Hand-over after the visit to a firm that fits out small server and network rooms

They need a basic power distribution unit for a 19-inch rack: one mains cord in, ten outlets on the front. It neither meters nor switches. They buy on price, so this is a cheap product. Volume is 20,000 a year.

**Fits**
- EIA-310, 1U: panel 482.6 mm wide and at most 43.65 high, M6 screws on columns 465.1 apart, 450 clear between the posts.
- At most 50 mm deep behind the panel front, because other equipment is mounted behind it. Nothing fixed may stand more than 20 mm proud, because cords are dressed across the front.
- Some sites have no rack. The same parts must also screw to a wall or bench.
- IEC 60320: C14 inlet, C13 outlets. Their plugs have grips 26 x 32 mm, and all ten must be usable at once.
- At most 0.75 kg without the cord.

**Electrical**
- 100 to 240 V, 10 A in total, and 10 A from any one outlet.
- It holds 10 A and cuts off within an hour at 15 A. Staff restore it without tools or spares.
- Surges are held to 1.5 kV between any two conductors. The front shows when this protection has worn out. It is then renewed from the front while the loads stay powered.
- Earth path at most 0.1 ohm, exposed metal included. 1,500 V insulation test on every unit.
- Whatever holds live parts must be self-extinguishing.

**Handling**
- A plug pulls out with 10 to 50 N.
- The unit survives 60 N pushing a plug in, 50 N pulling it out, a 100 N tug up or down on a cord, and a 100 N thumb anywhere on the front.

**Environment**
Dry rooms, 0 to 40 °C, IP20, continuous duty, no fan.

**Design reasoning**

**What the brief fixes**

Ten outlets, an inlet, overload protection and renewable surge protection share a front 450 mm long at most. The worst electrical case is 10 A through the whole unit to the last outlet. The worst mechanical case is a cord tugged with 100 N across the row.

**1. Outlets stand upright**

A C13 well is 30.4 x 22.2 mm. Laid along the row with 1.6 mm walls, ten wells need 10 x 33.6 = 336 mm. Even the full 450 mm then leaves 114, while the inlet (36.5), breaker (21) and surge module (59.5) need 117. Upright, the outlets go at 30 mm pitch, which leaves 4 mm between 26 mm grips.

**2. A slotted extrusion holds a row of modules**

A channel folded from 1 mm steel weighs about 140 x 434 x 1 mm x 7.85 g/cm³ = 0.48 kg. With about 0.35 kg of contents it breaks the 0.75 kg limit. An aluminium 6063-T6 extrusion with 1.5 mm walls has a section of about 265 mm² and weighs 0.31 kg. It also brings the grooves and screw ports with it.

It is 434 mm long, 43.5 high and 45 deep. Modules slide in on tongues behind 1.45 mm lips.

**3. The modules tie the open mouth together**

If one wall took the 100 N tug over 100 mm of its length, it would bend 100 x 41³ / (3 x 69,000 x 28) = 1.2 mm. The tongues reach only 1.7 mm under the lips. So each tongue has a ridge that hooks behind a bead in its groove. After 0.3 mm of play both walls carry the load, and 1.4 mm of tongue stays under the lip. Each wall then sees about 50 x 41 / 37.5 = 55 MPa.

**4. Three bare wires feed ten outlets**

Bought snap-in outlets would need 27 links between their 30 tabs. Instead, each outlet holds three contacts whose tails line up in rows, and a 2 mm copper wire threads each row. The current density is 10 / 3.14 = 3.2 A/mm².

- **Contact:** 0.7 mm half-hard brass, tinned. Two leaves 7 mm wide open from 1.1 mm to the pin's 2 mm, 0.45 mm each. Allowing for the base turning, each presses with about 10 to 11 N, at 11 x 12 / 0.57 = 230 MPa.
- **Outlet:** two PC V0 mouldings, a well and a boss (the nose), so neither needs slides. The nose's foot clamps the contacts and is welded into the well's floor. At 50 N, a seam 70 mm long and 0.7 wide sees about 1 MPa.

**5. Surge protection plugs in and stands proud**

Renewal under power calls for a sealed cartridge with three pins, and a socket whose contacts lie 4.7 mm behind the mouths of narrow slots. Flush with the front, its parts would push the body from 45 to 61 mm deep. A hood 16 mm high keeps it at 45.

- One 300 V varistor joins line and neutral. Two more meet at a star point, which an 800 V gas tube ties to earth. Varistors straight to earth would leak to the case as they wear.
- The tube fires at 640 V at the lowest, above the 339 V peak of 240 V mains.
- Two 102 °C thermal fuses sit between the three discs. The lamp is fed through both, so it goes dark when either opens.
- The earth pin is 3 mm longer, so it makes first and breaks last.
- Two M2.5 x 8 polyamide screws hold the cartridge, 6.4 mm deep in tapped posts. Steel ones would be exposed metal with no earth path. With 100 N pulling the cartridge out, their cores see 100 / (2 x 3.0) = 17 MPa; damp polyamide yields at some 40.

**6. Overload: a breaker, not a fuse**

A fuse needs a spare. A bought 10 A thermal breaker resets with a push button that travels 3 mm. It sits in the line, ahead of the line bus and the cartridge.

**7. Ears that turn round**

The 1.5 mm steel ears screw to ports at mid-depth (22.5 mm), so either way round they end flush with the front or the back. A turned ear covers the end cap's own screws, so these are countersunk. Steel spacers carry the ear screws' clamping load and the earth bond past the plastic cap. With 100 N at one ear, the flange sees 100 x 11.5 / 16.3 = 71 MPa.

**8. Earth and insulation**

A clinched M4 stud inside the back wall takes its own lead from the inlet. Toothed washers bite there and under the ear screws. The surge socket's tails end 3.0 mm from the back wall, so a 0.5 mm PC film lies between.

**9. Seams**

Each module is 0.2 mm narrower than its place, and laps close the seams from behind. The outlets and surge socket are soldered at their pitch, so five free seams, 1.0 mm in all, take up the row's tolerance.

**How each piece is made at 20,000 a year**

- **Body:** extruded, sawn, drilled, powder coated. Screw ports stay open toward the middle. Ends, grooves and earth point are masked.
- **Ears:** progressive die, tumbled, powder coated with the spacers' seats masked. One shape serves both ends.
- **Outlets, noses, surge carrier and its rear cover:** moulded in PC V0, which stays stiff at higher temperature than PC-ABS and so holds the contacts. Draft and cored backs; no slides. The carrier's two screw posts are tapped M2.5.
- **End caps, name, inlet and breaker plates, cartridge case:** moulded in PC-ABS V0, walls mostly 1.2 to 2 mm. Skirts 7.5 mm deep stiffen the plates.
- **Contacts:** progressive die and multi-slide, then tumbled and tinned.
- **Bus wires:** straightened, cranked, cut and pointed.
- **Film:** steel-rule die, folded hot.
- **Surge board:** two-layer FR4.
- **Bought:** inlet, breaker, surge parts and pins, lamp, light pipe, screws, spacers, stud, washers, lug and nuts.

**Order of assembly**

1. Clinch the stud; lay in the film and a toothed washer.
2. Set contacts in the outlets and weld in the noses. Do the same with the surge carrier and its rear cover.
3. Fit the inlet and breaker to their plates.
4. Line up the outlets in a fixture, thread the wires, add the surge socket and solder. Add the breaker and inlet and solder the leads.
5. Slide the wired row in from the right. Fasten the earth lug through the gap left open at the left, then close it with the 14 mm name plate.
6. Fit the caps, then the ears.
7. Test earth, polarity and insulation with the cartridge out.
8. Weld the cartridge's case shut round its soldered board, plug it in, screw it down and test under load.

**Check against the brief**

- **Panel 482.6 x 43.65 mm:** met at nominal size only. The coat takes the height from 43.5 to 43.65, so there is no margin. Its thickness must be controlled, and the body and ears drawn lower by the extrusion's tolerance, a few tenths, before the die is cut.
- **M6 at 465.1, 450 between posts:** met; 446.6 over the ear screw heads.
- **Depth 50, proud 20:** met; 45 and 16.5 at the light pipe. The tripped button reaches 13.
- **Wall or bench:** met, by turning the ears.
- **C14, C13, ten 26 x 32 grips:** met at 30 mm pitch.
- **Mass 0.75 kg:** met by estimate, 0.66.
- **100 to 240 V, 10 A:** buses and leads are sized for it; heating to be tested. The lamp is dimmer at 100 V and must be checked there.
- **Holding 10 A, cut-off at 15 A:** to be tested on the chosen breaker, which trips earlier when warm and later when cold. Its data must first show 10 A held at 46 °C, the room's 40 plus the unit's rise, and 15 A cut off at 0 °C. Reset without tools or spares: met.
- **Surge 1.5 kV:** to be tested. On a steep front the tube may reach about 1.3 kV.
- **Wear shown:** met for the varistors only; a worn gas tube doesn't darken the lamp. The tube must outlast them: two varistors can feed it 2 x 4.5 = 9 kA, so it is rated 10 kA, as one of 5 kA could fail first. Surge-life tests must still prove it.
- **Renewal under power:** met, with a screwdriver.
- **Earth 0.1 ohm:** to be tested. The bus adds only about 2 milliohms; the joints decide. The cartridge's two screws are plastic, so they need no earth path; their hold and the torque they bear are to be tested.
- **1,500 V test:** to be tested, on every unit. The cartridge must be out, or it conducts.
- **Self-extinguishing:** met for the V0 mouldings; to be confirmed for the bought breaker's case, its PA6 nut and the cartridge's polyamide screws.
- **Withdrawal 10 to 50 N:** to be tested, on pins wiped free of grease, as is usual in the trade. Six leaves at 11 N give 11 to 42 N at friction of 0.17 to 0.63. Leaves of 10 N give only 6 x 10 x 0.17 = 10.2 N at the low end, so the pull must be measured before the contacts' die is cut. Greased pins at 0.1 give only 7 N, a shortfall. Leaves of 17 N would cure that but pull 6 x 17 x 0.63 = 64 N at the other end, so the leaves aren't stiffened for grease. Whether greased pins count stays open until the buyer is asked.
- **Push, pull, tug, thumb:** the stresses worked out are low, 55 MPa in the body and 71 in the ears against yields of some 170 and 140. The plates under a thumb are still to be worked out; the inlet's snap legs and the whole unit are to be tested.
- **IP20, 0 to 40 °C:** to be tested. About 3 W of loss over 0.058 m² of body gives some 6 K of rise.
- **Cheap:** not costed; the unit cost at 20,000 a year must be worked out before release. The renewable cartridge is the main extra expense.
- **Own trade-off:** the 1.0 mm of seam play may have little to spare over the row's tolerance and growth; the two must be summed before the moulds are cut.

design.py (build123d, millimetres) builds the pieces and their assembly, and ends with product, the parts list, where each made piece names the folder of its shop programs. Its other words: bodies: what moves as one, the first standing still; joins: how the copies of a body hold; joints: a tree, each at 0 in the pose drawn; after: joints that move first; holds_by: the pair that keeps a setting, or hand, or load; flexible: thin and springy; stops: copies that meet at the end of a range; cables: drawn only; order: each copy with the way it comes from, and how far; show: about six seconds of the product at work; stands: false if it is held, hung or bolted down; mounted: what a wall, door or bench holds; comes_out: pulls right out; carries: the load of its use; yearly: how many are made in a year; spec: the ratings, loads, sizes and flows of such a product; tools: tool points with their payload.

FILE: design.py
"""1U rack power distribution unit: C14 inlet, 10 A breaker, plug-in surge cartridge and ten C13 outlets."""
from math import asin, copysign, degrees, isclose, radians, tan

from build123d import *


# Pieces are drawn as seen from the front: x along the row, y up, z out of the front face.

# Rack face, EIA-310 19 inch 1U
PANEL_W, HEIGHT, RACK_PITCH = 482.6, 43.5, 15.875  # body and ears are 43.65 high with their coat
SLOT_L, SLOT_W, SLOT_X = 15.5, 7.5, 232  # takes M6 on the columns 465.1 apart
EAR_T, EAR_BEND, EAR_LEG, EAR_R = 1.5, 0.8, 27, 2

# Body
LENGTH, DEPTH, BODY_R, OPENING = 434, 45, 1.5, 36.5
WALL, LIP, GROOVE, DIE_R = 1.5, 1.45, 1.85, 0.4
BEAD, RIDGE_T, RIDGE_H = 1, 1.3, 1.4  # a ridge on each tongue hooks behind a bead of its groove, so the modules tie the walls together
PORT_D, PORT_OD, PORT_Y, PORT_MOUTH = 2.3, 4.9, 18.25, 60
EAR_PORT, CAP_PORT, END_HOLE = DEPTH / 2, 38, 3.4  # depth of each pair of screw ports; the ears turn round for a wall or bench
END_D, END_HEAD, END_L, END_SINK = 2.9, 5.5, 13, 6.3  # ST2.9 screws; those of the caps lie in ISO 15065 countersinks, under a turned ear
CAP_T, CAP_EDGE, CAP_TONGUE = 2, 1.2, 1.4
CAP_RIB_AT, CAP_RIB_L, SPACER_D, SPACER_BORE, PRESS = 13, 8, 4.5, 3.1, 0.04
LINER_T, LINER_H, LINER_LEG, LINER_BEND, LINER_HOLE = 0.5, 31.9, 22.5, 1, 10
STUD_D, STUD_L, WASHER_T, LUG_T, LUG_REACH = 4, 10, 0.5, 0.8, 13  # M4 earth bond, flush with the back
EAR_WASHER_T = 0.4  # toothed washers bond the ears and lock their screws

# Modules, from left to right; each is narrower than its place by GAP, which takes up its tolerance and its growth when warm
NAME_W, INLET_W, BREAKER_W, SURGE_W, OUTLET_W, OUTLETS = 14, 36.5, 21, 59.5, 30, 10
SKIN, PLAY, SLIDE, GAP, SEAM, DRAFT = 1.6, 0.2, 0.3, 0.2, 0.4, 0.5
RIB, ROOT_R, SKIRT_H = 1.2, 0.4, 7.5
LAP, LAP_ROOM, STAGGER, TONGUE_LEAD = 2, 2.5, 1.2, 0.6  # how neighbours lock into each other
PLATE_T, FACE_H, TONGUE_H = 2 * SKIN, OPENING - 2 * SLIDE, HEIGHT - 2 * (WALL + SLIDE)
POCKET_H, BEAD_GAP = FACE_H - 2 * SKIN, TONGUE_H - 2 * (RIDGE_T + SLIDE + BEAD)
LAP_H, BACK_H = POCKET_H - PLAY, BEAD_GAP - 2 * SLIDE
NAME_X = -LENGTH / 2 + CAP_TONGUE + (GAP + NAME_W) / 2
INLET_X = NAME_X + (NAME_W + INLET_W) / 2
BREAKER_X = INLET_X + (INLET_W + BREAKER_W) / 2
SURGE_X = BREAKER_X + (BREAKER_W + SURGE_W) / 2
OUTLET_XS = [SURGE_X + SURGE_W / 2 + OUTLET_W * (i + 0.5) for i in range(OUTLETS)]

# IEC 60320 C13 and C14: outlines as (width, height, key bevel, corner radius)
BOSS, WELL, RECESS = (15.8, 23, 5, 3), (22.2, 30.4, 7, 5.5), (16.3, 24.25, 5, 2.5)
WELL_DEPTH, RECESS_DEPTH = 18, 17
PIN_W, PIN_T, PIN_L, EARTH_LEAD, PIN_SPAN, EARTH_OFF = 4, 2, 12, 3, 14, 4
POLES = {"line": (-EARTH_OFF / 2, -PIN_SPAN / 2), "earth": (EARTH_OFF / 2, 0), "neutral": (-EARTH_OFF / 2, PIN_SPAN / 2)}
PIN_SLOT, SLOT_LEAD = (4.6, 2.4), 0.3

# Inside of an outlet; the contacts end 4.7 behind its face
OUTLET_BACK = WELL_DEPTH + SKIN
FOOT, FOOT_PLAY = 1.2, 0.1  # rim of the nose, and its play in the seat
CHAMBER, REBATE, BOSS_FACE, PAD_H = (7.5, 5.8), (10.6, 3.4), 2, 1
CONTACT_Z = PAD_H - OUTLET_BACK
COVER_W, COVER_H, COVER_RIB, TAIL_SLOT = 20, 26.4, 3.5, (1.2, 5.2)
STRIP_T, STRIP_BEND, TAIL_BEND = 0.7, 0.6, 0.75
LEAF_W, LEAF_ROOT, LEAF_L, THROAT, FLARE_L, FLARE = 7, 2.6, 12, 1.05, 1.7, 25  # each leaf grips the 2 mm pin with 11 N
LEAF_LEAN = degrees(asin((LEAF_ROOT - (THROAT + STRIP_T) / 2) / LEAF_L))
NECK_W, TAB_X, TAIL_X, TAIL_W, TAIL_R, TAIL_START, TAIL_EYE = 3, 4.4, 4.65, 4.8, 1.5, 1.4, 8.5
TAILS = [(x + copysign(TAIL_X, x), y) for x, y in POLES.values()]

# Bought inlet and breaker
FLANGE, FLANGE_T, FIELD_H, FIELD_DEPTH = (23.9, 31), 3.1, 33, 0.4
CUTOUT, INLET_BACK, TAB_T, TAB_L = (20, 27.5), 17, 0.8, 8
NUT_D, NUT_H, COLLAR_D, COLLAR_H, BUTTON_D, BUTTON_H = 17.5, 3.5, 11, 7, 6.5, 10
BREAKER, COLLAR_FLAT, BREAKER_TAB_Y, TRIP = (13, 22, 24), 0.8, 6, 3
STOP_D, STOP_T, STOP_Z = 8, 1.5, -8  # shoulder of the button

# Surge cartridge
HOOD, HOOD_H, HOOD_EDGE, HOOD_R, SURGE_SCREW_X = (40.5, 31), 16, 0.8, 1.5, 25.5
LAMP_AT, LAMP_D, LENS_D, LENS_H = (10, 5.5), 3, 3.6, 0.5
SMALL_D, SMALL_HEAD, SMALL_L, SMALL_PITCH = 2.5, 5.5, 8, 0.45  # M2.5 plastic screws, which need no earth path
SMALL_HOLE, SMALL_PILOT, POST_D, PIPE_L = 2.9, 2.15, 4.4, 4
COVER_SCREWS, PILOT_END = [(-SURGE_SCREW_X, 0), (SURGE_SCREW_X, 0)], -SMALL_L - 2  # the posts are tapped, with room for the tap's lead
BOARD, BOARD_R, BOARD_T, BOARD_Z, LAMP_PITCH, LAMP_LEG = (42.4, 27.6), 1, 1.6, -5, 2.54, 0.6

# Its bay, with a socket of three contacts behind the floor, turned so that earth lies to the left
BAY, BAY_R, SOCKET_X, SOCKET_Z = (46, BACK_H - 2 * WALL), 2, -12, -11
SOCKET = Pos(SOCKET_X, 0, SOCKET_Z) * Rot(Z=180)
PINS = {pole: (SOCKET_X - x, y) for pole, (x, y) in POLES.items()}
BASE, BASE_Z = tuple(size - 2 * SLIDE for size in BAY), SOCKET_Z + PLAY

# Each bus begins behind the socket and is cranked forward to the outlets
BUS_D, BUS_HOLE, BUS_TIP, BUS_BEND, CRANK_X, CRANK = 2, 2.3, 0.5, 4, SURGE_X + 6, 45
BUS_X, BUS_END, BUS_Z = SURGE_X + SOCKET_X - 14, OUTLET_XS[-1] + 10, CONTACT_Z - TAIL_EYE

# Stack of three varistors with a thermal fuse between each two, and the gas discharge tube
DISC_D, DISC_T, DISC_R, DISC_Z, DISC_LEG, DISC_LEGS = 15.5, 5, 2, 10, 0.8, [(-3.75, 1), (3.75, -1)]
FUSE, FUSE_LEG, FUSE_LEGS = (8.5, 4, 7.5), 0.6, [(-2.5, 0), (2.5, 0)]
STACK_X, STACK_PITCH, LEG_PLAY, LEG_L, SLEEVE_T, SLEEVE_H = -1, DISC_T + FUSE[1], 0.3, BOARD_T + 1, 0.4, 12
DISCS = [(STACK_X, STACK_PITCH * k) for k in (-1, 0, 1)]
FUSES = [(STACK_X - FUSE_LEGS[0][0], STACK_PITCH * k) for k in (-0.5, 0.5)]
TUBE_AT, TUBE_D, TUBE_L, TUBE_Z, TUBE_LEG, TUBE_LEGS = (-14, 7.5), 8, 8, 8, 1, [(0, -4.25), (0, 4.25)]

UP = (Align.CENTER, Align.CENTER, Align.MIN)
DOWN = (Align.CENTER, Align.CENTER, Align.MAX)


def level(z):
    return Plane.XY.offset(z)


def side(x):
    return 1 if x > 0 else -1


def coupler(width, height, bevel, radius, grow=0):
    """Outline of an IEC 60320 coupler, with its two key bevels toward +x."""
    with BuildSketch() as outline:
        Rectangle(width, height)
        chamfer(outline.vertices().group_by(Axis.X)[-1], bevel)
        fillet(outline.vertices().filter_by(lambda v: v.X > 0), radius / 2)
        fillet(outline.vertices().group_by(Axis.X)[0], radius)
        if grow:
            offset(amount=grow)
    return outline.sketch


def bent_strip(points, thickness, radius):
    """Section of a bent strip, from the corners of its centre line and its inner radius."""
    with BuildSketch() as section:
        with BuildLine():
            FilletPolyline(*points, radius=radius + thickness / 2)
        trace(line_width=thickness)
    return section.sketch


def tongues(width):
    # Ride in the grooves, hook behind their beads and reach under the right-hand neighbour's face
    with BuildPart() as pair:
        with BuildSketch(level(-SKIN)) as strips:
            with Locations((STAGGER, 0)), GridLocations(0, (TONGUE_H + POCKET_H) / 2, 1, 2):
                Rectangle(width - GAP, (TONGUE_H - POCKET_H) / 2)
            fillet(strips.vertices(), TONGUE_LEAD)
        extrude(amount=-SKIN - RIDGE_H)
        with BuildSketch(Plane.YZ), Locations((0, -PLATE_T - RIDGE_H)):
            RectangleRounded(TONGUE_H - 2 * RIDGE_T, 2 * RIDGE_H, ROOT_R)
        extrude(amount=width, both=True, mode=Mode.SUBTRACT)
    return pair.part


def lap(width, root=RIB):
    # Reaches under the left-hand neighbour's face and shuts the seam
    with BuildPart() as strip:
        with Locations((root - (width - GAP) / 2, 0, -SKIN)):
            Box(LAP + root, LAP_H, RIB, align=(Align.MAX, Align.CENTER, Align.MAX))
    return strip.part


def face_plate(width):
    """A module's face, between the lips."""
    with BuildPart() as plate:
        Box(width - GAP, FACE_H, SKIN, align=DOWN)
        chamfer(plate.edges().group_by(Axis.Z)[-1], SEAM)
    return plate.part


def ribbed_plate(width):
    # A face on tongues; the skirt behind it carries a thumb's push to the grooves
    skirt_w = width - GAP - 2 * LAP_ROOM
    with BuildPart() as plate:
        add([face_plate(width), tongues(width)])
        with BuildSketch(level(-SKIN)):
            RectangleRounded(skirt_w, BACK_H, RIB)
        extrude(amount=-SKIRT_H, taper=DRAFT)
        with BuildPart(mode=Mode.SUBTRACT) as hollow:
            with BuildSketch(level(-SKIN - SKIRT_H)):
                RectangleRounded(skirt_w - 2 * RIB, BACK_H - 2 * RIB, 2 * ROOT_R)
            extrude(amount=SKIRT_H, taper=DRAFT)
            fillet(hollow.edges().group_by(Axis.Z)[-1], ROOT_R)
    return plate.part


def body_section():
    inside, mouth, channel = HEIGHT - 2 * WALL, PORT_OD * tan(radians(PORT_MOUTH / 2)), RIDGE_T + 2 * SLIDE
    with BuildSketch() as section:
        with Locations((0, -DEPTH / 2)):
            Rectangle(HEIGHT, DEPTH)
            Rectangle(BEAD_GAP, DEPTH - 2 * WALL, mode=Mode.SUBTRACT)
        Rectangle(OPENING, 2 * LIP, mode=Mode.SUBTRACT)
        with Locations((0, -LIP - GROOVE / 2)):
            Rectangle(inside, GROOVE, mode=Mode.SUBTRACT)
        with Locations((0, -LIP - GROOVE)), GridLocations(inside - channel, 0, 2, 1):
            Rectangle(channel, 2 * RIDGE_H, mode=Mode.SUBTRACT)
        with Locations((0, WALL - DEPTH)):
            Rectangle(inside, DEPTH - LIP - GROOVE - RIDGE_H - 2 * WALL, align=(Align.CENTER, Align.MIN), mode=Mode.SUBTRACT)
        # Screw ports, open toward the middle
        for s in (-1, 1):
            with Locations(*[Pos(s * PORT_Y, -depth) * Rot(Z=90 * s) for depth in (EAR_PORT, CAP_PORT)]):
                Circle(PORT_OD / 2)
                Rectangle(PORT_OD, inside / 2 - PORT_Y + WALL / 2, align=(Align.CENTER, Align.MAX))
                Circle(PORT_D / 2, mode=Mode.SUBTRACT)
                Polygon((0, 0), (mouth, PORT_OD), (-mouth, PORT_OD), align=None, mode=Mode.SUBTRACT)
        fillet(section.vertices().filter_by(
            lambda v: isclose(abs(v.X), inside / 2) or abs(v.X) < (inside / 2 if v.Y > -EAR_PORT / 2 else PORT_Y - DIE_R)), DIE_R)
        fillet(section.vertices().group_by(lambda v: round(abs(v.X), 2))[-1], BODY_R)
    return section.sketch


def make_body():
    with BuildPart() as body:
        with BuildSketch(Plane.YZ):
            add(body_section())
        extrude(amount=LENGTH / 2, both=True)
        with Locations((NAME_X, 0, WALL - DEPTH)):  # earth stud
            Hole(STUD_D / 2, 2 * WALL)
    return body.part


def make_end_cap():
    """Lies on its inner face; x runs back from the front."""
    with BuildPart() as cap:
        with BuildSketch():
            with Locations((DEPTH / 2, 0)):
                RectangleRounded(DEPTH, HEIGHT, BODY_R)
        extrude(amount=CAP_T)
        fillet(cap.edges().group_by(Axis.Z)[-1], CAP_EDGE)
        with BuildSketch():
            Rectangle(SKIN, FACE_H, align=(Align.MIN, Align.CENTER))
            with Locations((CAP_RIB_AT, 0)), GridLocations(0, TONGUE_H - RIB, 1, 2):  # locating ribs
                Rectangle(CAP_RIB_L, RIB)
        extrude(amount=-CAP_TONGUE)
        with BuildSketch(level(-CAP_TONGUE - LAP)):  # a lap under the first or last module
            with Locations((SKIN + RIB / 2, 0)):
                Rectangle(RIB, LAP_H)
        extrude(amount=CAP_TONGUE + LAP, taper=-DRAFT)
        with Locations((EAR_PORT, 0, CAP_T)), GridLocations(0, 2 * PORT_Y, 1, 2):  # seats of the ear's spacers
            Hole((SPACER_D - PRESS) / 2)
        with Locations((CAP_PORT, 0, CAP_T)), GridLocations(0, 2 * PORT_Y, 1, 2):
            CounterSinkHole(END_HOLE / 2, END_SINK / 2, counter_sink_angle=90)
    return cap.part


EAR_W = PANEL_W / 2 - LENGTH / 2 - CAP_T
EAR_SLOT_X = SLOT_X - LENGTH / 2 - CAP_T


def make_ear():
    with BuildPart() as ear:
        with BuildSketch(Plane.XZ):
            add(bent_strip([(EAR_W, -EAR_T / 2), (EAR_T / 2, -EAR_T / 2), (EAR_T / 2, -EAR_LEG)], EAR_T, EAR_BEND))
        extrude(amount=HEIGHT / 2, both=True)
        fillet(ear.edges().filter_by(Axis.Z).group_by(Axis.X)[-1] + ear.edges().filter_by(Axis.X).group_by(Axis.Z)[0], EAR_R)
        with BuildSketch():
            with Locations((EAR_SLOT_X, 0)), GridLocations(0, RACK_PITCH, 1, 3):
                SlotOverall(SLOT_L, SLOT_W)
        extrude(amount=-EAR_T, mode=Mode.SUBTRACT)
        with BuildSketch(Plane.YZ):
            with Locations((-PORT_Y, -EAR_PORT), (PORT_Y, -EAR_PORT)):
                Circle(END_HOLE / 2)
        extrude(amount=EAR_T, mode=Mode.SUBTRACT)
    return ear.part


LINER_L = LENGTH - 2 * PLAY


def make_liner():
    # Insulating film between the live parts and the body; the earth stud keeps it from sliding
    y = (LINER_H - LINER_T) / 2
    with BuildPart() as liner:
        with BuildSketch(Plane.YZ):
            add(bent_strip([(-y, LINER_LEG), (-y, LINER_T / 2), (y, LINER_T / 2), (y, LINER_LEG)], LINER_T, LINER_BEND))
        extrude(amount=LINER_L / 2, both=True)
        with Locations((NAME_X, 0, LINER_T)):
            Hole(LINER_HOLE / 2)
    return liner.part


def make_name_plate():
    return ribbed_plate(NAME_W)


def make_inlet_plate():
    seat_w, seat_h = (size + 2 * SEAM for size in FLANGE)
    with BuildPart() as plate:
        add([ribbed_plate(INLET_W), lap(INLET_W)])
        with Locations((0, 0, -SKIN)):  # floor of the flange's seat
            Box(INLET_W - GAP - 2 * LAP_ROOM - RIB, POCKET_H, SKIN, align=DOWN)
        Box(INLET_W, FIELD_H, FIELD_DEPTH, align=DOWN, mode=Mode.SUBTRACT)  # a sunk field between two rims
        with BuildSketch():
            RectangleRounded(seat_w, seat_h, 1)
        extrude(amount=-SKIN, mode=Mode.SUBTRACT)
        with BuildSketch():
            RectangleRounded(*CUTOUT, 1)
        extrude(amount=-PLATE_T, mode=Mode.SUBTRACT)
    return plate.part


def collar_section(grow=0):
    # The breaker's M11 x 1 collar; its flat keeps it from turning
    with BuildSketch() as section:
        Circle(COLLAR_D / 2 + grow)
        with Locations((0, COLLAR_FLAT - COLLAR_D / 2 - grow)):
            Rectangle(COLLAR_D, COLLAR_D, align=(Align.CENTER, Align.MAX), mode=Mode.SUBTRACT)
    return section.sketch


def make_breaker_plate():
    with BuildPart() as plate:
        add([ribbed_plate(BREAKER_W), lap(BREAKER_W)])
        extrude(collar_section(PLAY), amount=-SKIN, mode=Mode.SUBTRACT)
    return plate.part


HOLLOW = (HOOD[0] - 2 * SKIN, HOOD[1] - 2 * SKIN)


def make_surge_cover():
    with BuildPart() as cover:
        add(face_plate(SURGE_W))
        with BuildSketch():
            RectangleRounded(*HOOD, HOOD_R)
        extrude(amount=HOOD_H, taper=1)
        chamfer(cover.edges().group_by(Axis.Z)[-1], HOOD_EDGE)
        with BuildPart(mode=Mode.SUBTRACT) as hollow:
            with BuildSketch(level(-SKIN)):
                RectangleRounded(*HOLLOW, 2 * ROOT_R)
            extrude(amount=HOOD_H, taper=1)
            fillet(hollow.edges().group_by(Axis.Z)[-1], ROOT_R)
        with BuildSketch(level(-SKIN)):  # two ribs locate the base and hold the board down
            with GridLocations(BOARD[0] - RIB, 0, 2, 1):
                RectangleRounded(RIB, BOARD[1], ROOT_R)
        extrude(amount=BOARD_Z + SKIN, taper=DRAFT)
        with Locations((*LAMP_AT, HOOD_H)):
            Hole((LAMP_D - PRESS) / 2)
        with Locations(*COVER_SCREWS):
            CounterSinkHole(SMALL_HOLE / 2, SMALL_HEAD / 2, counter_sink_angle=90)
    return cover.part


def make_surge_base():
    # Shuts the cartridge; its rim is welded to the cover, and only the three pins come through
    with BuildPart() as base:
        with BuildSketch(level(-SKIN)):
            RectangleRounded(*BASE, BAY_R)
        extrude(amount=BASE_Z + SKIN, taper=DRAFT)
        chamfer(base.edges().group_by(Axis.Z)[0], RIB / 2)
        with BuildPart(mode=Mode.SUBTRACT) as hollow:
            with BuildSketch(level(-SKIN)):
                RectangleRounded(*(size - 2 * RIB for size in BASE), BAY_R - RIB)
            extrude(amount=BASE_Z + SKIN + RIB, taper=DRAFT)
            fillet(hollow.edges().group_by(Axis.Z)[0], ROOT_R)
        with BuildSketch(level(BASE_Z + RIB)):  # ledges under the board's ends
            with GridLocations(BOARD[0] - RIB, BOARD[1] / 2, 2, 2):
                Rectangle(2 * RIB, RIB)
        extrude(amount=BOARD_Z - BOARD_T - BASE_Z - RIB)
        with Locations(*PINS.values()):
            Hole((PIN_T + LEG_PLAY) / 2)
    return base.part


def contact_rooms():
    # Behind a socket's face: a slot, a chamber and a rebate for each contact
    with BuildPart() as rooms:
        with Locations(level(-OUTLET_BACK)), Locations(*POLES.values()):
            Box(*REBATE, PAD_H + STRIP_T, align=UP)
        fillet(rooms.edges().filter_by(Axis.Y).group_by(Axis.Z)[-1], PAD_H)
        with BuildSketch(level(-OUTLET_BACK)):
            with Locations(*POLES.values()):
                RectangleRounded(*CHAMBER, 0.3)
        extrude(amount=OUTLET_BACK - BOSS_FACE, taper=DRAFT)
        with Locations(*POLES.values()):
            Box(*PIN_SLOT, BOSS_FACE, align=DOWN)
    return rooms.part


def make_surge_carrier():
    # A closed bay for the cartridge, which leaves nothing live in reach when that is out
    with BuildPart() as carrier:
        add([tongues(SURGE_W), lap(SURGE_W, LAP_ROOM)])
        with Locations((0, 0, -SKIN)):
            Box(SURGE_W - GAP - 2 * LAP_ROOM, POCKET_H, SKIN, align=DOWN)
        with BuildSketch(level(-SKIN)):
            RectangleRounded(*(size + 2 * WALL for size in BAY), BAY_R + WALL)
        extrude(amount=SOCKET_Z, taper=DRAFT)
        with BuildSketch(level(-SKIN)):
            with Locations(*COVER_SCREWS):
                Circle(POST_D / 2)
        extrude(amount=SOCKET_Z, taper=DRAFT)
        with BuildPart(mode=Mode.SUBTRACT) as bay:
            with BuildSketch(level(-SKIN)):
                RectangleRounded(*BAY, BAY_R)
            extrude(amount=SOCKET_Z + SKIN, taper=DRAFT)
            fillet(bay.edges().group_by(Axis.Z)[0], ROOT_R)
        for place in PINS.values():
            with BuildSketch(level(SOCKET_Z - SKIN)), Locations(place):
                RectangleRounded(REBATE[0] + 2 * WALL, CHAMBER[1] + 2 * WALL, RIB)
            extrude(amount=SKIN - OUTLET_BACK, taper=DRAFT)
        add(SOCKET * contact_rooms(), mode=Mode.SUBTRACT)
        floor = carrier.faces().filter_by_position(Axis.Z, SOCKET_Z, SOCKET_Z).sort_by(SortBy.AREA)[-1]
        chamfer([edge for wire in floor.inner_wires() for edge in wire.edges()], SLOT_LEAD)
        with BuildSketch(level(-SKIN)):
            with Locations(*COVER_SCREWS):
                Circle(SMALL_PILOT / 2)
        extrude(amount=PILOT_END + SKIN, taper=DRAFT, mode=Mode.SUBTRACT)
    return carrier.part

def make_surge_board():
    # Carries the pins, varistors, thermal fuses and gas tube, and the lamp with its diodes and resistors
    with BuildPart() as board:
        with BuildSketch():
            RectangleRounded(*BOARD, BOARD_R)
            for places, legs, d in ((DISCS, DISC_LEGS, DISC_LEG), (FUSES, FUSE_LEGS, FUSE_LEG), ([TUBE_AT], TUBE_LEGS, TUBE_LEG),
                                    ([LAMP_AT], [(-LAMP_PITCH / 2, 0), (LAMP_PITCH / 2, 0)], LAMP_LEG), (PINS.values(), [(0, 0)], PIN_T)):
                with Locations(*places), Locations(*legs):
                    Circle((d + LEG_PLAY) / 2, mode=Mode.SUBTRACT)
        extrude(amount=BOARD_T)
    return board.part


def contact_pads():
    # Each plugs a chamber, seats its contact and lengthens the creepage between poles
    with BuildPart() as pads:
        with BuildSketch():
            with Locations(*POLES.values()):
                Rectangle(*(size - 2 * PLAY for size in CHAMBER))
        extrude(amount=PAD_H, taper=2)
    return pads.part

def make_outlet():
    """The module's face and its well, whose floor carries the contacts and the nose."""
    with BuildPart() as outlet:
        add([face_plate(OUTLET_W), tongues(OUTLET_W), lap(OUTLET_W)])
        extrude(Pos(Z=-SKIN) * coupler(*WELL, grow=SKIN), amount=SKIN - OUTLET_BACK, taper=DRAFT)
        extrude(coupler(*WELL), amount=-WELL_DEPTH, taper=DRAFT, mode=Mode.SUBTRACT)
        fillet(outlet.edges().filter_by_position(Axis.Z, -WELL_DEPTH - 0.1, -WELL_DEPTH + 0.1), ROOT_R)
        # A seat sunk in the floor locates the nose; the contacts' tails pass through it
        extrude(Pos(Z=-OUTLET_BACK) * coupler(*BOSS, grow=FOOT + SKIN), amount=-SKIN, taper=DRAFT)
        extrude(Pos(Z=-WELL_DEPTH) * coupler(*BOSS, grow=FOOT + FOOT_PLAY), amount=-SKIN, mode=Mode.SUBTRACT)
        with Locations(level(-OUTLET_BACK)):
            add(contact_pads())
            with Locations(*TAILS):
                Box(*TAIL_SLOT, SKIN, align=DOWN, mode=Mode.SUBTRACT)
    return outlet.part


def make_outlet_nose():
    """IEC 60320 C13 boss."""
    with BuildPart() as nose:
        # Its foot clamps the contacts and is welded all round in the outlet's seat
        extrude(Pos(Z=-OUTLET_BACK) * coupler(*BOSS, grow=FOOT), amount=SKIN)
        extrude(Pos(Z=-WELL_DEPTH) * coupler(*BOSS), amount=WELL_DEPTH, taper=DRAFT)
        fillet(nose.edges(Select.LAST).group_by(Axis.Z)[0], ROOT_R)
        # A pocket beside each contact's chamber
        with BuildSketch(level(-OUTLET_BACK)):
            for x, y in POLES.values():
                with Locations((x - side(x) * (CHAMBER[0] + RIB), y)):
                    Rectangle(*CHAMBER)
            add(coupler(*BOSS[:3], BOSS[3] + 1, grow=-SKIN + 0.1), mode=Mode.INTERSECT)
        extrude(amount=OUTLET_BACK - BOSS_FACE, taper=DRAFT, mode=Mode.SUBTRACT)
        add(contact_rooms(), mode=Mode.SUBTRACT)
        chamfer(nose.faces().sort_by(Axis.Z)[-1].edges(), SLOT_LEAD)
    return nose.part


def make_outlet_cover():
    # Clamps the three contacts of the surge socket, and is welded on
    with BuildPart() as cover:
        with BuildSketch():
            Rectangle(COVER_W, COVER_H)
        extrude(amount=-SKIN, taper=DRAFT)
        with BuildSketch(level(-SKIN)):  # a rib behind each column of contacts takes the pins' push
            with GridLocations(EARTH_OFF, 0, 2, 1):
                Rectangle(RIB, COVER_H - SKIN)
        extrude(amount=-COVER_RIB, taper=DRAFT)
        with Locations(*TAILS):
            Box(*TAIL_SLOT, SKIN, align=DOWN, mode=Mode.SUBTRACT)
        add(contact_pads())
    return cover.part


def make_contact():
    # Two leaves on a base, which the plug's pin spreads, and a tail with an eye for the bus
    root = Vector(LEAF_ROOT, STRIP_T / 2)
    throat = root + Vector(0, LEAF_L).rotate(Axis.Z, LEAF_LEAN)
    tip = throat + Vector(0, FLARE_L).rotate(Axis.Z, -FLARE)
    with BuildPart() as contact:
        with BuildSketch(Plane.YZ):
            add(bent_strip([(-p.X, p.Y) for p in (tip, throat, root)] + [root, throat, tip], STRIP_T, STRIP_BEND))
        extrude(amount=LEAF_W / 2, both=True)
        with BuildSketch(Plane.XZ):
            add(bent_strip([(-TAB_X, STRIP_T / 2), (TAIL_X, STRIP_T / 2), (TAIL_X, -TAIL_START)], STRIP_T, TAIL_BEND))
        extrude(amount=NECK_W / 2, both=True)
        with BuildSketch(Plane.YZ.offset(TAIL_X)) as tail:
            with Locations((0, -TAIL_START)):
                Rectangle(TAIL_W, TAIL_EYE + TAIL_W / 2 - TAIL_START, align=(Align.CENTER, Align.MAX))
            fillet(tail.vertices().group_by(Axis.Y)[0], TAIL_R)
            with Locations((0, -TAIL_EYE)):
                Circle(BUS_HOLE / 2, mode=Mode.SUBTRACT)
        extrude(amount=STRIP_T / 2, both=True)
    return contact.part


def make_bus_wire():
    # Bare copper wire with pointed ends, through eleven tails
    deep, rise_end = BUS_Z + SOCKET_Z, CRANK_X - SOCKET_Z / tan(radians(CRANK))
    with BuildPart() as wire:
        with BuildLine(Plane.XZ):
            FilletPolyline((BUS_X, deep), (CRANK_X, deep), (rise_end, BUS_Z), (BUS_END, BUS_Z), radius=BUS_BEND)
        with BuildSketch(Plane.YZ.offset(BUS_X)):
            with Locations((0, deep)):
                Circle(BUS_D / 2)
        sweep()
        chamfer([edge for end in wire.faces().filter_by(Plane.YZ) for edge in end.edges()], BUS_TIP)
    return wire.part


# Bought parts

def make_inlet():
    """IEC 60320 C14 snap-in inlet; the flange bears on z = 0."""
    w, h = (size - PLAY for size in CUTOUT)
    with BuildPart() as inlet:
        with BuildSketch():
            RectangleRounded(*FLANGE, 0.8)
        extrude(amount=FLANGE_T)
        chamfer(inlet.edges().group_by(Axis.Z)[-1], SLOT_LEAD)
        with BuildSketch():
            RectangleRounded(w, h, 1.5)
        extrude(amount=-INLET_BACK)
        with BuildSketch(Plane.YZ):  # sprung legs for panels of 0.8 to 2 mm, drawn as wedges
            Polygon((h / 2, -SKIN - 0.1), (h / 2, -9), (h / 2 + 0.8, -SKIN - 0.1), align=None)
            mirror(about=Plane.YZ)
        extrude(amount=4, both=True)
        extrude(Pos(Z=FLANGE_T) * coupler(*RECESS), amount=-RECESS_DEPTH, mode=Mode.SUBTRACT)
        with Locations(level(-INLET_BACK)), Locations(*POLES.values()):
            Box(PIN_W, PIN_T, INLET_BACK, align=UP, mode=Mode.SUBTRACT)
    return inlet.part


def make_inlet_pin(length):
    with BuildPart() as pin:
        with Locations((0, 0, -INLET_BACK)):
            Box(PIN_W, PIN_T, INLET_BACK + FLANGE_T - RECESS_DEPTH + length, align=UP)
            chamfer(pin.edges().group_by(Axis.Z)[-1], 0.7)
            Box(4.8, TAB_T, TAB_L, align=DOWN)
    return pin.part


def make_breaker():
    """Thermal push-to-reset breaker; its case bears on z = 0."""
    with BuildPart() as breaker:
        Box(*BREAKER, align=DOWN)
        fillet(breaker.edges().filter_by(Axis.Z), 1)
        chamfer(breaker.edges().group_by(Axis.Z)[-1], ROOT_R)
        extrude(collar_section(), amount=SKIN + NUT_H)
        with Locations((0, 0, SKIN + NUT_H)):
            Cylinder(COLLAR_D / 2 - COLLAR_FLAT, COLLAR_H - NUT_H, align=UP)
        chamfer(breaker.edges().group_by(Axis.Z)[-1], 0.5)
        with Locations((0, 0, STOP_Z)):
            Cylinder(STOP_D / 2 + PLAY, STOP_T + TRIP, align=UP, mode=Mode.SUBTRACT)
            Cylinder(BUTTON_D / 2 + 0.1, BREAKER[2], align=UP, mode=Mode.SUBTRACT)
    return breaker.part


def make_breaker_button():
    with BuildPart() as button:
        with Locations((0, 0, STOP_Z)):
            Cylinder(STOP_D / 2, STOP_T, align=UP)
            Cylinder(BUTTON_D / 2, SKIN + BUTTON_H - STOP_Z, align=UP)
        fillet(button.edges().group_by(Axis.Z)[-1], 0.8)
    return button.part


def make_breaker_tab():
    with BuildPart() as tab:
        Box(6.3, TAB_T, TAB_L, align=DOWN)
        chamfer(tab.edges().filter_by(Axis.Y).group_by(Axis.Z)[0], 1)
    return tab.part


def make_breaker_nut():
    with BuildPart() as nut:
        Cylinder(NUT_D / 2, NUT_H, align=UP)
        chamfer(nut.edges().group_by(Axis.Z)[-1], 1.4)
        with PolarLocations(NUT_D / 2 + 0.2, 24):
            Cylinder(0.55, NUT_H, align=UP, mode=Mode.SUBTRACT)
        Hole(COLLAR_D / 2)
    return nut.part


def make_lamp():
    """3 mm LED on its spacer, which stands on z = 0; it ends under the light pipe."""
    top = HOOD_H - PIPE_L - BOARD_Z - 0.5
    with BuildPart() as lamp:
        Cylinder(2.2, top - 4.2, align=UP)
        Cylinder(LAMP_D / 2, top, align=UP)
        fillet(lamp.edges().group_by(Axis.Z)[-1], 1.4)
        with GridLocations(LAMP_PITCH, 0, 2, 1):
            Box(0.5, 0.5, LEG_L, align=DOWN)
    return lamp.part


def make_light_pipe():
    # Plugs the lamp's hole and keeps a finger off it; its press ribs are drawn plain
    with BuildPart() as pipe:
        Cylinder(LENS_D / 2, LENS_H, align=UP)
        fillet(pipe.edges().group_by(Axis.Z)[-1], 0.4)
        Cylinder(LAMP_D / 2, PIPE_L, align=DOWN)
    return pipe.part


def make_surge_pin(reach):
    """Its collar bears on the board's back at z = 0, and it reaches so far into the socket."""
    with BuildPart() as pin:
        Cylinder(PIN_T / 2, LEG_L, align=UP)
        Cylinder(1.5, 1, align=DOWN)
        Cylinder(PIN_T / 2, BOARD_Z - BOARD_T - SOCKET_Z + reach, align=DOWN)
        fillet(pin.edges().group_by(Axis.Z)[0], 0.9)
    return pin.part


def make_gas_tube():
    with BuildPart() as tube:
        with Locations((0, 0, TUBE_Z)):
            Cylinder(TUBE_D / 2, TUBE_L, rotation=(90, 0, 0))
        with Locations(level(-LEG_L)), Locations(*TUBE_LEGS):
            Cylinder(TUBE_LEG / 2, LEG_L + TUBE_Z, align=UP)
    return tube.part


def make_varistor():
    with BuildPart() as varistor:
        with Locations((0, 0, DISC_Z)):
            Cylinder(DISC_D / 2, DISC_T, rotation=(90, 0, 0))
        fillet(varistor.edges().filter_by(GeomType.CIRCLE), DISC_R)
        with Locations(level(-LEG_L)), Locations(*DISC_LEGS):
            Cylinder(DISC_LEG / 2, LEG_L + DISC_Z, align=UP)
    return varistor.part


def make_thermal_fuse():
    with BuildPart() as fuse:
        with Locations((0, 0, DISC_Z)):
            Box(*FUSE)
        with Locations(level(-LEG_L)), Locations(*FUSE_LEGS):
            Cylinder(FUSE_LEG / 2, LEG_L + DISC_Z, align=UP)
    return fuse.part


def make_sleeve():
    # Shrunk round the stack below the fuses' opening temperature; drawn as a straight band
    with BuildPart() as sleeve:
        with BuildSketch():
            inside = RectangleRounded(DISC_D, 2 * STACK_PITCH + DISC_T - PLAY, DISC_R)
            offset(amount=SLEEVE_T)
            add(inside, mode=Mode.SUBTRACT)
        extrude(amount=SLEEVE_H / 2, both=True)
    return sleeve.part


def make_end_screw():
    with BuildPart() as screw:
        Cylinder(END_HEAD / 2, 2.4, align=UP)
        fillet(screw.edges().group_by(Axis.Z)[-1], 1.2)
        Cylinder(END_D / 2, END_L, align=DOWN)
    return screw.part


def make_sunk_screw(d, length, head_d, sink_d):
    """Countersunk screw with a cross recess; its top lies on z = 0, flush in a countersink of sink_d."""
    with BuildPart() as screw:
        Cone(d / 2, sink_d / 2, (sink_d - d) / 2, align=DOWN)
        Cylinder(head_d / 2, length, align=DOWN, mode=Mode.INTERSECT)
        Cylinder(d / 2, length, align=DOWN)
        for plane in (Plane.XZ, Plane.YZ):
            with BuildSketch(plane):
                Trapezoid(d, d / 2, 50, rotation=180, align=(Align.CENTER, Align.MIN))
            extrude(amount=0.25, both=True, mode=Mode.SUBTRACT)
    return screw.part


def make_ear_spacer():
    # Carries the screw's load and the earth bond from the ear to the body's bare end, past the plastic cap
    with BuildPart() as spacer:
        Cylinder(SPACER_D / 2, CAP_T, align=UP)
        Hole(SPACER_BORE / 2)
    return spacer.part


def make_earth_stud():
    """Self-clinching stud; its head lies flush in the sheet, at z = 0."""
    with BuildPart() as stud:
        Cylinder(STUD_D / 2, STUD_L, align=UP)
    return stud.part


def make_toothed_washer(bore, outside, thickness):
    # DIN 6797 A, drawn pressed flat
    with BuildPart() as washer:
        with BuildSketch():
            Circle(outside / 2)
            with PolarLocations(outside / 2, 8):
                Rectangle((outside - bore) / 2, outside / 8, mode=Mode.SUBTRACT)
            Circle(bore / 2, mode=Mode.SUBTRACT)
        extrude(amount=thickness)
    return washer.part


def make_ring_lug():
    with BuildPart() as lug:
        with BuildSketch():
            Circle(4)
            Rectangle(LUG_REACH, 3, align=(Align.MIN, Align.CENTER))
            Circle(2.15, mode=Mode.SUBTRACT)
        extrude(amount=LUG_T)
        with BuildSketch(Plane.YZ.offset(LUG_REACH)):
            with Locations((0, 1.8)):
                Circle(1.7)
        extrude(amount=-5)
    return lug.part


def make_earth_nut():
    with BuildPart() as nut:
        with BuildSketch():
            RegularPolygon(3.5, 6, major_radius=False)
            Circle(STUD_D / 2, mode=Mode.SUBTRACT)
        extrude(amount=3.2)
    return nut.part


def at(x=0, y=0, z=0, turn=0):
    """A place on the unit, which lies on the floor with its face toward -y."""
    return Pos(0, 0, HEIGHT / 2) * Rot(90, 0, 0) * Pos(x, y, z) * Rot(0, 0, turn)


def point(x, y, z):
    return [x, -z, HEIGHT / 2 + y]


def lead(colour, d, *stations):
    """A lead through stations (x, y, z, heading)."""
    return {"d": d, "finish": colour + " plastic", "through": [["frame", point(x, y, z), way] for x, y, z, way in stations]}


if __name__ == "__main__":
    outlet, nose, contact, bus = make_outlet(), make_outlet_nose(), make_contact(), make_bus_wire()
    cap, ear, pin, tab = make_end_cap(), make_ear(), make_inlet_pin(PIN_L), make_breaker_tab()
    end_screw, spacer, surge_pin = make_end_screw(), make_ear_spacer(), make_surge_pin(PIN_L)
    cap_screw, cover_screw = make_sunk_screw(END_D, END_L, END_HEAD, END_SINK), make_sunk_screw(SMALL_D, SMALL_L, SMALL_HEAD, SMALL_HEAD)
    earth_washer, ear_washer = make_toothed_washer(4.3, 8, WASHER_T), make_toothed_washer(3.2, 6, EAR_WASHER_T)
    varistor, fuse = make_varistor(), make_thermal_fuse()
    ends = [at(turn=turn) * Pos(LENGTH / 2) for turn in (0, 180)]
    inlet_at, breaker_at, floor = at(INLET_X, 0, -SKIN, 180), at(BREAKER_X, 0, -SKIN), WALL - DEPTH
    ear_ports, cap_ports = ([end * Pos(0, y, -depth) * Rot(0, 90, 0) for end in ends for y in (-PORT_Y, PORT_Y)] for depth in (EAR_PORT, CAP_PORT))
    board_back, socket = at(SURGE_X, 0, BOARD_Z - BOARD_T), at(SURGE_X) * SOCKET
    seats = [Pos(x, y, CONTACT_Z) * Rot(Z=0 if x > 0 else 180) for x, y in POLES.values()]
    assembly = Compound(children=[
        at() * make_body(),  # Body-1
        *[end * Rot(0, 90, 0) * cap for end in ends],  # End cap
        *[end * Pos(CAP_T) * ear for end in ends],  # Ear
        *[port * Pos(Z=CAP_T) * cap_screw for port in cap_ports],  # Cap screw
        *[port * spacer for port in ear_ports],  # Ear spacer
        *[port * Pos(Z=CAP_T + EAR_T) * ear_washer for port in ear_ports],  # Ear washer
        *[port * Pos(Z=CAP_T + EAR_T + EAR_WASHER_T) * end_screw for port in ear_ports],  # End screw
        at(z=floor) * make_liner(),  # Liner-1
        at(NAME_X) * make_name_plate(),  # Name plate-1
        at(INLET_X) * make_inlet_plate(),  # Inlet plate-1
        inlet_at * make_inlet(),  # Inlet-1
        *[at(INLET_X - x, y, -SKIN) * pin for x, y in (POLES["line"], POLES["neutral"])],  # Inlet pin
        inlet_at * Pos(POLES["earth"]) * make_inlet_pin(PIN_L + EARTH_LEAD),  # Inlet earth pin-1
        at(BREAKER_X) * make_breaker_plate(),  # Breaker plate-1
        breaker_at * make_breaker(),  # Breaker-1
        breaker_at * make_breaker_button(),  # Breaker button-1
        *[breaker_at * Pos(0, y, -BREAKER[2]) * tab for y in (-BREAKER_TAB_Y, BREAKER_TAB_Y)],  # Breaker terminal
        at(BREAKER_X) * make_breaker_nut(),  # Breaker nut-1
        at(SURGE_X) * make_surge_carrier(),  # Surge carrier-1
        at(SURGE_X) * make_surge_cover(),  # Surge cover-1
        at(SURGE_X) * make_surge_base(),  # Surge base-1
        board_back * make_surge_board(),  # Surge board-1
        *[board_back * Pos(PINS[pole]) * surge_pin for pole in ("line", "neutral")],  # Surge pin
        board_back * Pos(PINS["earth"]) * make_surge_pin(PIN_L + EARTH_LEAD),  # Surge earth pin-1
        at(SURGE_X, 0, HOOD_H) * Pos(LAMP_AT) * make_light_pipe(),  # Light pipe-1
        at(SURGE_X, 0, BOARD_Z) * Pos(TUBE_AT) * make_gas_tube(),  # Gas tube-1
        at(SURGE_X, 0, BOARD_Z) * Pos(LAMP_AT) * make_lamp(),  # LED-1
        *[at(SURGE_X + x, y, BOARD_Z) * varistor for x, y in DISCS],  # Varistor
        *[at(SURGE_X + x, y, BOARD_Z) * fuse for x, y in FUSES],  # Thermal fuse
        at(SURGE_X + STACK_X, 0, BOARD_Z + DISC_Z) * make_sleeve(),  # Sleeve-1
        *[at(SURGE_X + x, y) * cover_screw for x, y in COVER_SCREWS],  # Cover screw
        *[at(x) * outlet for x in OUTLET_XS],  # Outlet
        *[at(x) * nose for x in OUTLET_XS],  # Outlet nose
        socket * Pos(Z=-OUTLET_BACK) * make_outlet_cover(),  # Outlet cover-1
        *[at(x) * seat * contact for x in OUTLET_XS for seat in seats] + [socket * seat * contact for seat in seats[::-1]],  # Contact
        *[at(y=y) * bus for _, y in POLES.values()],  # Bus wire
        at(NAME_X, 0, -DEPTH) * make_earth_stud(),  # Earth stud-1
        *[at(NAME_X, 0, floor + z) * earth_washer for z in (0, WASHER_T + LUG_T)],  # Toothed washer
        at(NAME_X, 0, floor + WASHER_T) * make_ring_lug(),  # Earth lug-1
        at(NAME_X, 0, floor + 2 * WASHER_T + LUG_T) * make_earth_nut(),  # Earth nut-1
    ])

LEFT, RIGHT, FRONT, BACK, DOWNWARD, UPWARD = [-1, 0, 0], [1, 0, 0], [0, -1, 0], [0, 1, 0], [0, 0, -1], [0, 0, 1]
INLET_UNIT = {"bought": "IEC 60320 C14 snap-in inlet 250 V 10 A"}
BREAKER_UNIT = {"bought": "thermal circuit breaker 250 V 10 A, push to reset, trip-free"}
BLACK, PAINT = "#38383c plastic", "#38383c paint"
LINE_Y, NEUTRAL_Y = POLES["line"][1], POLES["neutral"][1]
PIN_X, EARTH_PIN_X, PIN_END = INLET_X + EARTH_OFF / 2, INLET_X - EARTH_OFF / 2, -SKIN - INLET_BACK - TAB_L
TAB_END, RUN_Z = -SKIN - BREAKER[2] - TAB_L, BUS_Z + SOCKET_Z
COLOURS = {"line": "brown", "earth": "#9ac41c", "neutral": "blue"}
NUMBERS, SURGE = range(1, OUTLETS + 1), OUTLETS + 1  # the surge socket counts on from the outlets
STACK = ["Varistor-1", "Thermal fuse-1", "Varistor-2", "Thermal fuse-2", "Varistor-3"]
SCREWS, UNSCREW = ("left screw", "right screw"), 360 * SMALL_L / SMALL_PITCH
ON_BOARD, SURGE_PINS = [*STACK, "Gas tube-1", "LED-1"], ["Surge pin-1", "Surge earth pin-1", "Surge pin-2"]


def put(way, travel, *copies):
    return {"put": list(copies), "from": way, "travel": travel}


def sunk_screw(d, length, sink_d, pitch, finish, grams):
    return {"bought": f"countersunk tapping screw ISO 7050 ST{d} x {length}", "material": "steel", "finish": finish, "grams": grams,
            "threads": [{"male": True, "d": d, "pitch": -pitch, "from": [0, 0, (d - sink_d) / 2], "to": [0, 0, -length]}]}


def pair(piece, n):
    """The two copies at end n."""
    return f"{piece}-{2 * n - 1}", f"{piece}-{2 * n}"


def contacts(n):
    """Line, earth and neutral contact of outlet n."""
    return [f"Contact-{3 * n - k}" for k in (2, 1, 0)]


product = {
    "name": "1U rack PDU, ten C13 outlets",
    "yearly": 20000,
    "pieces": {
        "Body": {"folder": "body", "material": "aluminium 6063-T6", "finish": PAINT},
        "End cap": {"folder": "end_cap", "material": "PC-ABS V0", "finish": BLACK},
        "Ear": {"folder": "ear", "material": "steel DC01", "finish": PAINT},

        "Liner": {"folder": "liner", "material": "PC V0", "finish": "white plastic", "flexible": True},
        "Name plate": {"folder": "name_plate", "material": "PC-ABS V0", "finish": BLACK},
        "Inlet plate": {"folder": "inlet_plate", "material": "PC-ABS V0", "finish": "#2c2a32 plastic"},
        "Breaker plate": {"folder": "breaker_plate", "material": "PC-ABS V0", "finish": BLACK},
        "Surge carrier": {"folder": "surge_carrier", "material": "PC V0", "finish": BLACK},
        "Surge base": {"folder": "surge_base", "material": "PC-ABS V0", "finish": BLACK},
        "Surge cover": {"folder": "surge_cover", "material": "PC-ABS V0", "finish": BLACK},
        "Surge board": {"folder": "surge_board", "material": "FR4"},
        "Outlet": {"folder": "outlet", "material": "PC V0", "finish": BLACK},
        "Outlet nose": {"folder": "outlet_nose", "material": "PC V0", "finish": BLACK},

        "Outlet cover": {"folder": "outlet_cover", "material": "PC V0", "finish": BLACK},
        "Contact": {"folder": "contact", "material": "brass C260", "finish": "tin", "flexible": True},
        "Bus wire": {"folder": "bus_wire", "material": "copper", "finish": "copper"},
        "Inlet": {**INLET_UNIT, "material": "PA6 V0", "finish": "#444248 plastic", "grams": 7},
        "Inlet pin": {**INLET_UNIT, "material": "brass C260", "finish": "nickel", "grams": 1.2},
        "Inlet earth pin": {**INLET_UNIT, "material": "brass C260", "finish": "nickel", "grams": 1.4},
        "Breaker": {**BREAKER_UNIT, "material": "bakelite", "finish": BLACK, "grams": 13,
                    "threads": [{"male": True, "d": COLLAR_D, "pitch": 1, "from": [0, 0, 0], "to": [0, 0, SKIN + NUT_H]}]},
        "Breaker button": {**BREAKER_UNIT, "material": "PA6 V0", "finish": BLACK, "grams": 1},
        "Breaker terminal": {**BREAKER_UNIT, "material": "brass C260", "finish": "brass", "grams": 0.3},
        "Breaker nut": {"bought": "knurled panel nut M11 x 1", "material": "PA6", "finish": BLACK, "grams": 0.6,
                        "threads": [{"male": False, "d": COLLAR_D, "pitch": 1, "from": [0, 0, 0], "to": [0, 0, NUT_H]}]},
        "LED": {"bought": "LED 3 mm green 2 V 2 mA, high brightness, clear lens, on a spacer", "material": "PC", "finish": "clear", "grams": 0.3},
        "Light pipe": {"bought": "press-in panel light pipe 3 x 4, ribbed", "material": "PC V0", "finish": "clear", "grams": 0.05},
        "Surge pin": {"bought": "PCB terminal pin 2 x 19 with collar", "material": "brass C360", "finish": "tin", "grams": 0.5},
        "Surge earth pin": {"bought": "PCB terminal pin 2 x 22 with collar", "material": "brass C360", "finish": "tin", "grams": 0.6},
        "Gas tube": {"bought": "gas discharge tube 8 x 8, 10 kA, sparks over at 800 V", "material": "ceramic", "finish": "white plastic", "grams": 1.5},
        "Varistor": {"bought": "varistor 14 mm, 300 V AC, 4.5 kA", "material": "ceramic", "finish": "blue plastic", "grams": 2.5},
        "Thermal fuse": {"bought": "thermal fuse 102 C 250 V 10 A, radial", "material": "bakelite", "finish": "white plastic", "grams": 0.6},
        "Sleeve": {"bought": "heat-shrink sleeve 32 mm, flame-retardant, shrinks at 80 C", "material": "PVC", "finish": "red plastic", "grams": 0.5, "flexible": True},
        "End screw": {"bought": "TAPPING 2.9x13", "finish": "blackened steel"},
        "Cap screw": sunk_screw(END_D, END_L, END_SINK, 1.1, "blackened steel", 0.5),
        "Cover screw": {**sunk_screw(SMALL_D, SMALL_L, SMALL_HEAD, SMALL_PITCH, BLACK, 0.05),
                        "bought": "countersunk screw M2.5 x 8, cross recess, polyamide", "material": "PA6"},
        "Ear spacer": {"bought": "compression limiter M3, 4.5 x 3.1 x 2, knurled", "material": "steel", "finish": "zinc steel", "grams": 0.13},
        "Earth stud": {"bought": "STUD M4x10"},
        "Toothed washer": {"bought": "toothed lock washer DIN 6797 A 4.3", "material": "spring steel", "finish": "zinc steel", "grams": 0.1},
        "Ear washer": {"bought": "toothed lock washer DIN 6797 A 3.2", "material": "spring steel", "finish": "zinc steel", "grams": 0.05},
        "Earth lug": {"bought": "crimp ring terminal M4 for 1.5 mm2", "material": "copper", "finish": "tin", "grams": 0.7},
        "Earth nut": {"bought": "ISO4032 M4"},
    },
    "bodies": {"frame": ["Body-1"], "button": ["Breaker button-1"], "left screw": ["Cover screw-1"], "right screw": ["Cover screw-2"],
               "cartridge": ["Surge cover-1", "Surge base-1", "Surge board-1", "Light pipe-1", "Sleeve-1", *ON_BOARD, *SURGE_PINS]},
    "joins": [
        ["Inlet-1", "Inlet plate-1", "snap"],
        ["Earth stud-1", "Body-1", "press"],
        *[[f"Ear spacer-{k}", f"End cap-{(k + 1) // 2}", "press"] for k in (1, 2, 3, 4)],
        ["Light pipe-1", "Surge cover-1", "press"],
        # Ultrasonic welds; their energy directors melt away and aren't drawn
        ["Surge base-1", "Surge cover-1", "weld"], ["Outlet cover-1", "Surge carrier-1", "weld"],
        *[[f"Outlet nose-{n}", f"Outlet-{n}", "weld"] for n in NUMBERS],
        *[[copy, "Surge board-1", "solder"] for copy in ON_BOARD + SURGE_PINS],
        *[["Sleeve-1", f"Varistor-{n}", "clamp"] for n in (1, 3)],  # shrunk on
        *[[copy, f"Bus wire-{k}", "solder"] for n in [*NUMBERS, SURGE] for k, copy in enumerate(contacts(n), 1)],  # soft solder
    ],
    "joints": [{"name": "reset", "type": "slide", "on": "frame", "moves": "button", "at": point(BREAKER_X, 0, BUTTON_H), "axis": FRONT,
                "range": [0, TRIP], "holds_by": ["Breaker button-1", "Breaker-1"]},
               *[{"name": name, "type": "screw", "on": "frame", "moves": name, "at": point(SURGE_X + x, y, 0), "axis": FRONT,
                  "pitch": SMALL_PITCH, "range": [0, UNSCREW], "comes_out": True} for name, (x, y) in zip(SCREWS, COVER_SCREWS)],
               {"name": "swap", "type": "slide", "on": "frame", "moves": "cartridge", "at": point(SURGE_X, 0, 0), "axis": FRONT,
                "range": [0, PIN_L + EARTH_LEAD - SOCKET_Z], "comes_out": True, "after": {name: UNSCREW for name in SCREWS},
                "holds_by": [contacts(SURGE)[0], SURGE_PINS[0]]}],  # the socket's leaves grip the pins
    "stops": [{"joint": "reset", "at": end, "between": ["Breaker button-1", "Breaker-1"]} for end in (0, TRIP)],
    "cables": [
        # 1.5 mm2 leads; their ends are hooked, soldered and sleeved, and crimped in the lug, but drawn as plain ends
        # Line: inlet to breaker, breaker to bus
        lead(COLOURS["line"], 3, (PIN_X, LINE_Y, PIN_END, BACK), (PIN_X + 8, LINE_Y + 2, TAB_END + 2, RIGHT), (BREAKER_X - 3, BREAKER_TAB_Y, TAB_END + 2, RIGHT)),
        lead(COLOURS["line"], 3, (BREAKER_X, -BREAKER_TAB_Y, TAB_END, BACK), (BUS_X, LINE_Y, RUN_Z, RIGHT)),
        # Neutral and earth: inlet to bus
        *[lead(COLOURS[pole], 3, (x, y, PIN_END, BACK), (x + 12, y, RUN_Z, RIGHT), (BUS_X, y, RUN_Z, RIGHT))
          for pole, x, y in (("neutral", PIN_X, NEUTRAL_Y), ("earth", EARTH_PIN_X, 0))],
        # Earth: inlet to body, with a loop of slack to lift the lug over its stud
        lead(COLOURS["earth"], 3, (EARTH_PIN_X - 2, 0, PIN_END + 2, LEFT), (EARTH_PIN_X - 9, -6, PIN_END - 2, DOWNWARD),
             (EARTH_PIN_X - 4, -12, RUN_Z + 2, RIGHT), (EARTH_PIN_X + 1, -6, RUN_Z - 2, UPWARD),
             (NAME_X + LUG_REACH, 0, WALL - DEPTH + WASHER_T + 1.8, LEFT)),
    ],
    "order": [
        {"put": ["Body-1"]},
        put(BACK, 15, "Earth stud-1"),
        put(FRONT, 50, "Liner-1"),
        put(FRONT, 50, "Toothed washer-1"),
        {"group": "socket", "steps": [{"put": ["Surge carrier-1"]}, put(BACK, 30, *contacts(SURGE)), put(BACK, 15, "Outlet cover-1")]},
        {"group": "breaker", "steps": [
            {"put": ["Breaker plate-1"]}, put(BACK, 20, "Breaker-1", "Breaker button-1", "Breaker terminal-1", "Breaker terminal-2"),
            put(FRONT, 15, "Breaker nut-1")]},
        {"group": "inlet", "steps": [{"put": ["Inlet plate-1"]}, put(FRONT, 30, "Inlet-1", "Inlet pin-1", "Inlet pin-2", "Inlet earth pin-1")]},
        # The modules are lined up at their pitch in a fixture and wired there, and slide into the body together
        {"group": "row", "steps": [
            *[step for n in NUMBERS for step in (put(RIGHT, 10, f"Outlet-{n}"), put(FRONT, 35, *contacts(n)), put(FRONT, 25, f"Outlet nose-{n}"))],
            put(LEFT, BUS_END - BUS_X, "Bus wire-1", "Bus wire-2", "Bus wire-3"),
            *[put(LEFT, 60, group) for group in ("@socket", "@breaker", "@inlet")]]},
        put(RIGHT, LENGTH, "@row"),
        {"put": ["Earth lug-1"], "path": [[0, -STUD_L, 0], [-30, 0, 0]]},
        put(FRONT, 50, "Toothed washer-2"),
        put(FRONT, 50, "Earth nut-1"),
        put(LEFT, 20, "Name plate-1"),
        *[step for n, way in ((1, RIGHT), (2, LEFT)) for step in (
            {"group": f"cap {n}", "steps": [{"put": [f"End cap-{n}"]}, put(way, 5, *pair("Ear spacer", n))]},
            put(way, 10, f"@cap {n}"), put(way, 20, *pair("Cap screw", n)),
            put(way, 10, f"Ear-{n}"), put(way, 10, *pair("Ear washer", n)), put(way, 20, *pair("End screw", n)))],
        # The cartridge is plugged in last, after the insulation test
        {"group": "cartridge", "steps": [
            {"put": ["Surge board-1"]}, put(BACK, 10, *SURGE_PINS), *[put(FRONT, 20, copy) for copy in [*ON_BOARD, "Sleeve-1"]],
            put(BACK, 30, "Surge base-1"), put(FRONT, 20, "Surge cover-1"), put(FRONT, 10, "Light pipe-1")]},
        put(FRONT, 30, "@cartridge"),
        put(FRONT, 12, "Cover screw-1", "Cover screw-2"),
    ],
    "show": [{"light": True, "seconds": 1.5}, {"move": {"reset": TRIP}, "seconds": 0.3}, {"light": False, "seconds": 1.5},
             {"move": {"reset": 0}, "seconds": 1}, {"light": True, "seconds": 1.7}],
    "carries": [{"on": ["Outlet-5"], "newtons": 60, "way": BACK}],  # a plug is pushed in
    "stands": False,
    "mounted": ["Ear-1", "Ear-2"],
    "spec": {
        "size": [PANEL_W, None, HEIGHT], "grams": 660, "volts": 240, "watts": 2400, "ip": 20,
        "mates": [["Ear-1", "rack 19 1U"], ["Inlet-1", "C14"], ["Outlet nose-1", "C13"]],
        "swap": {"pull": FRONT, "grip": "Ear-1", "tools": True},
        "amps": {copy: 10 for copy in ["Bus wire-1", "Bus wire-2", "Bus wire-3", *contacts(1)]},
        # The inlet's pins are live only while the cord's connector covers them
        "live": {copy: 240 for copy in ["Bus wire-1", "Bus wire-3", "Breaker terminal-1", "Breaker terminal-2", "Surge board-1", *ON_BOARD, *SURGE_PINS[::2]]
                 + [copy for n in [*NUMBERS, SURGE] for copy in contacts(n)[::2]]},
        "loads": [*[{"on": copy, "newtons": 50, "way": FRONT} for copy in ("Outlet nose-5", "Inlet-1")],  # a plug is pulled out
                  {"on": "Outlet-5", "newtons": 100, "way": DOWNWARD},  # a tug on its cord
                  {"on": "Outlet nose-5", "newtons": 60, "way": BACK},  # it is pushed home
                  *[{"on": copy, "newtons": 100, "way": BACK} for copy in ("Name plate-1", "Breaker plate-1", "Inlet-1", "Surge cover-1")]],  # a thumb
    },
}
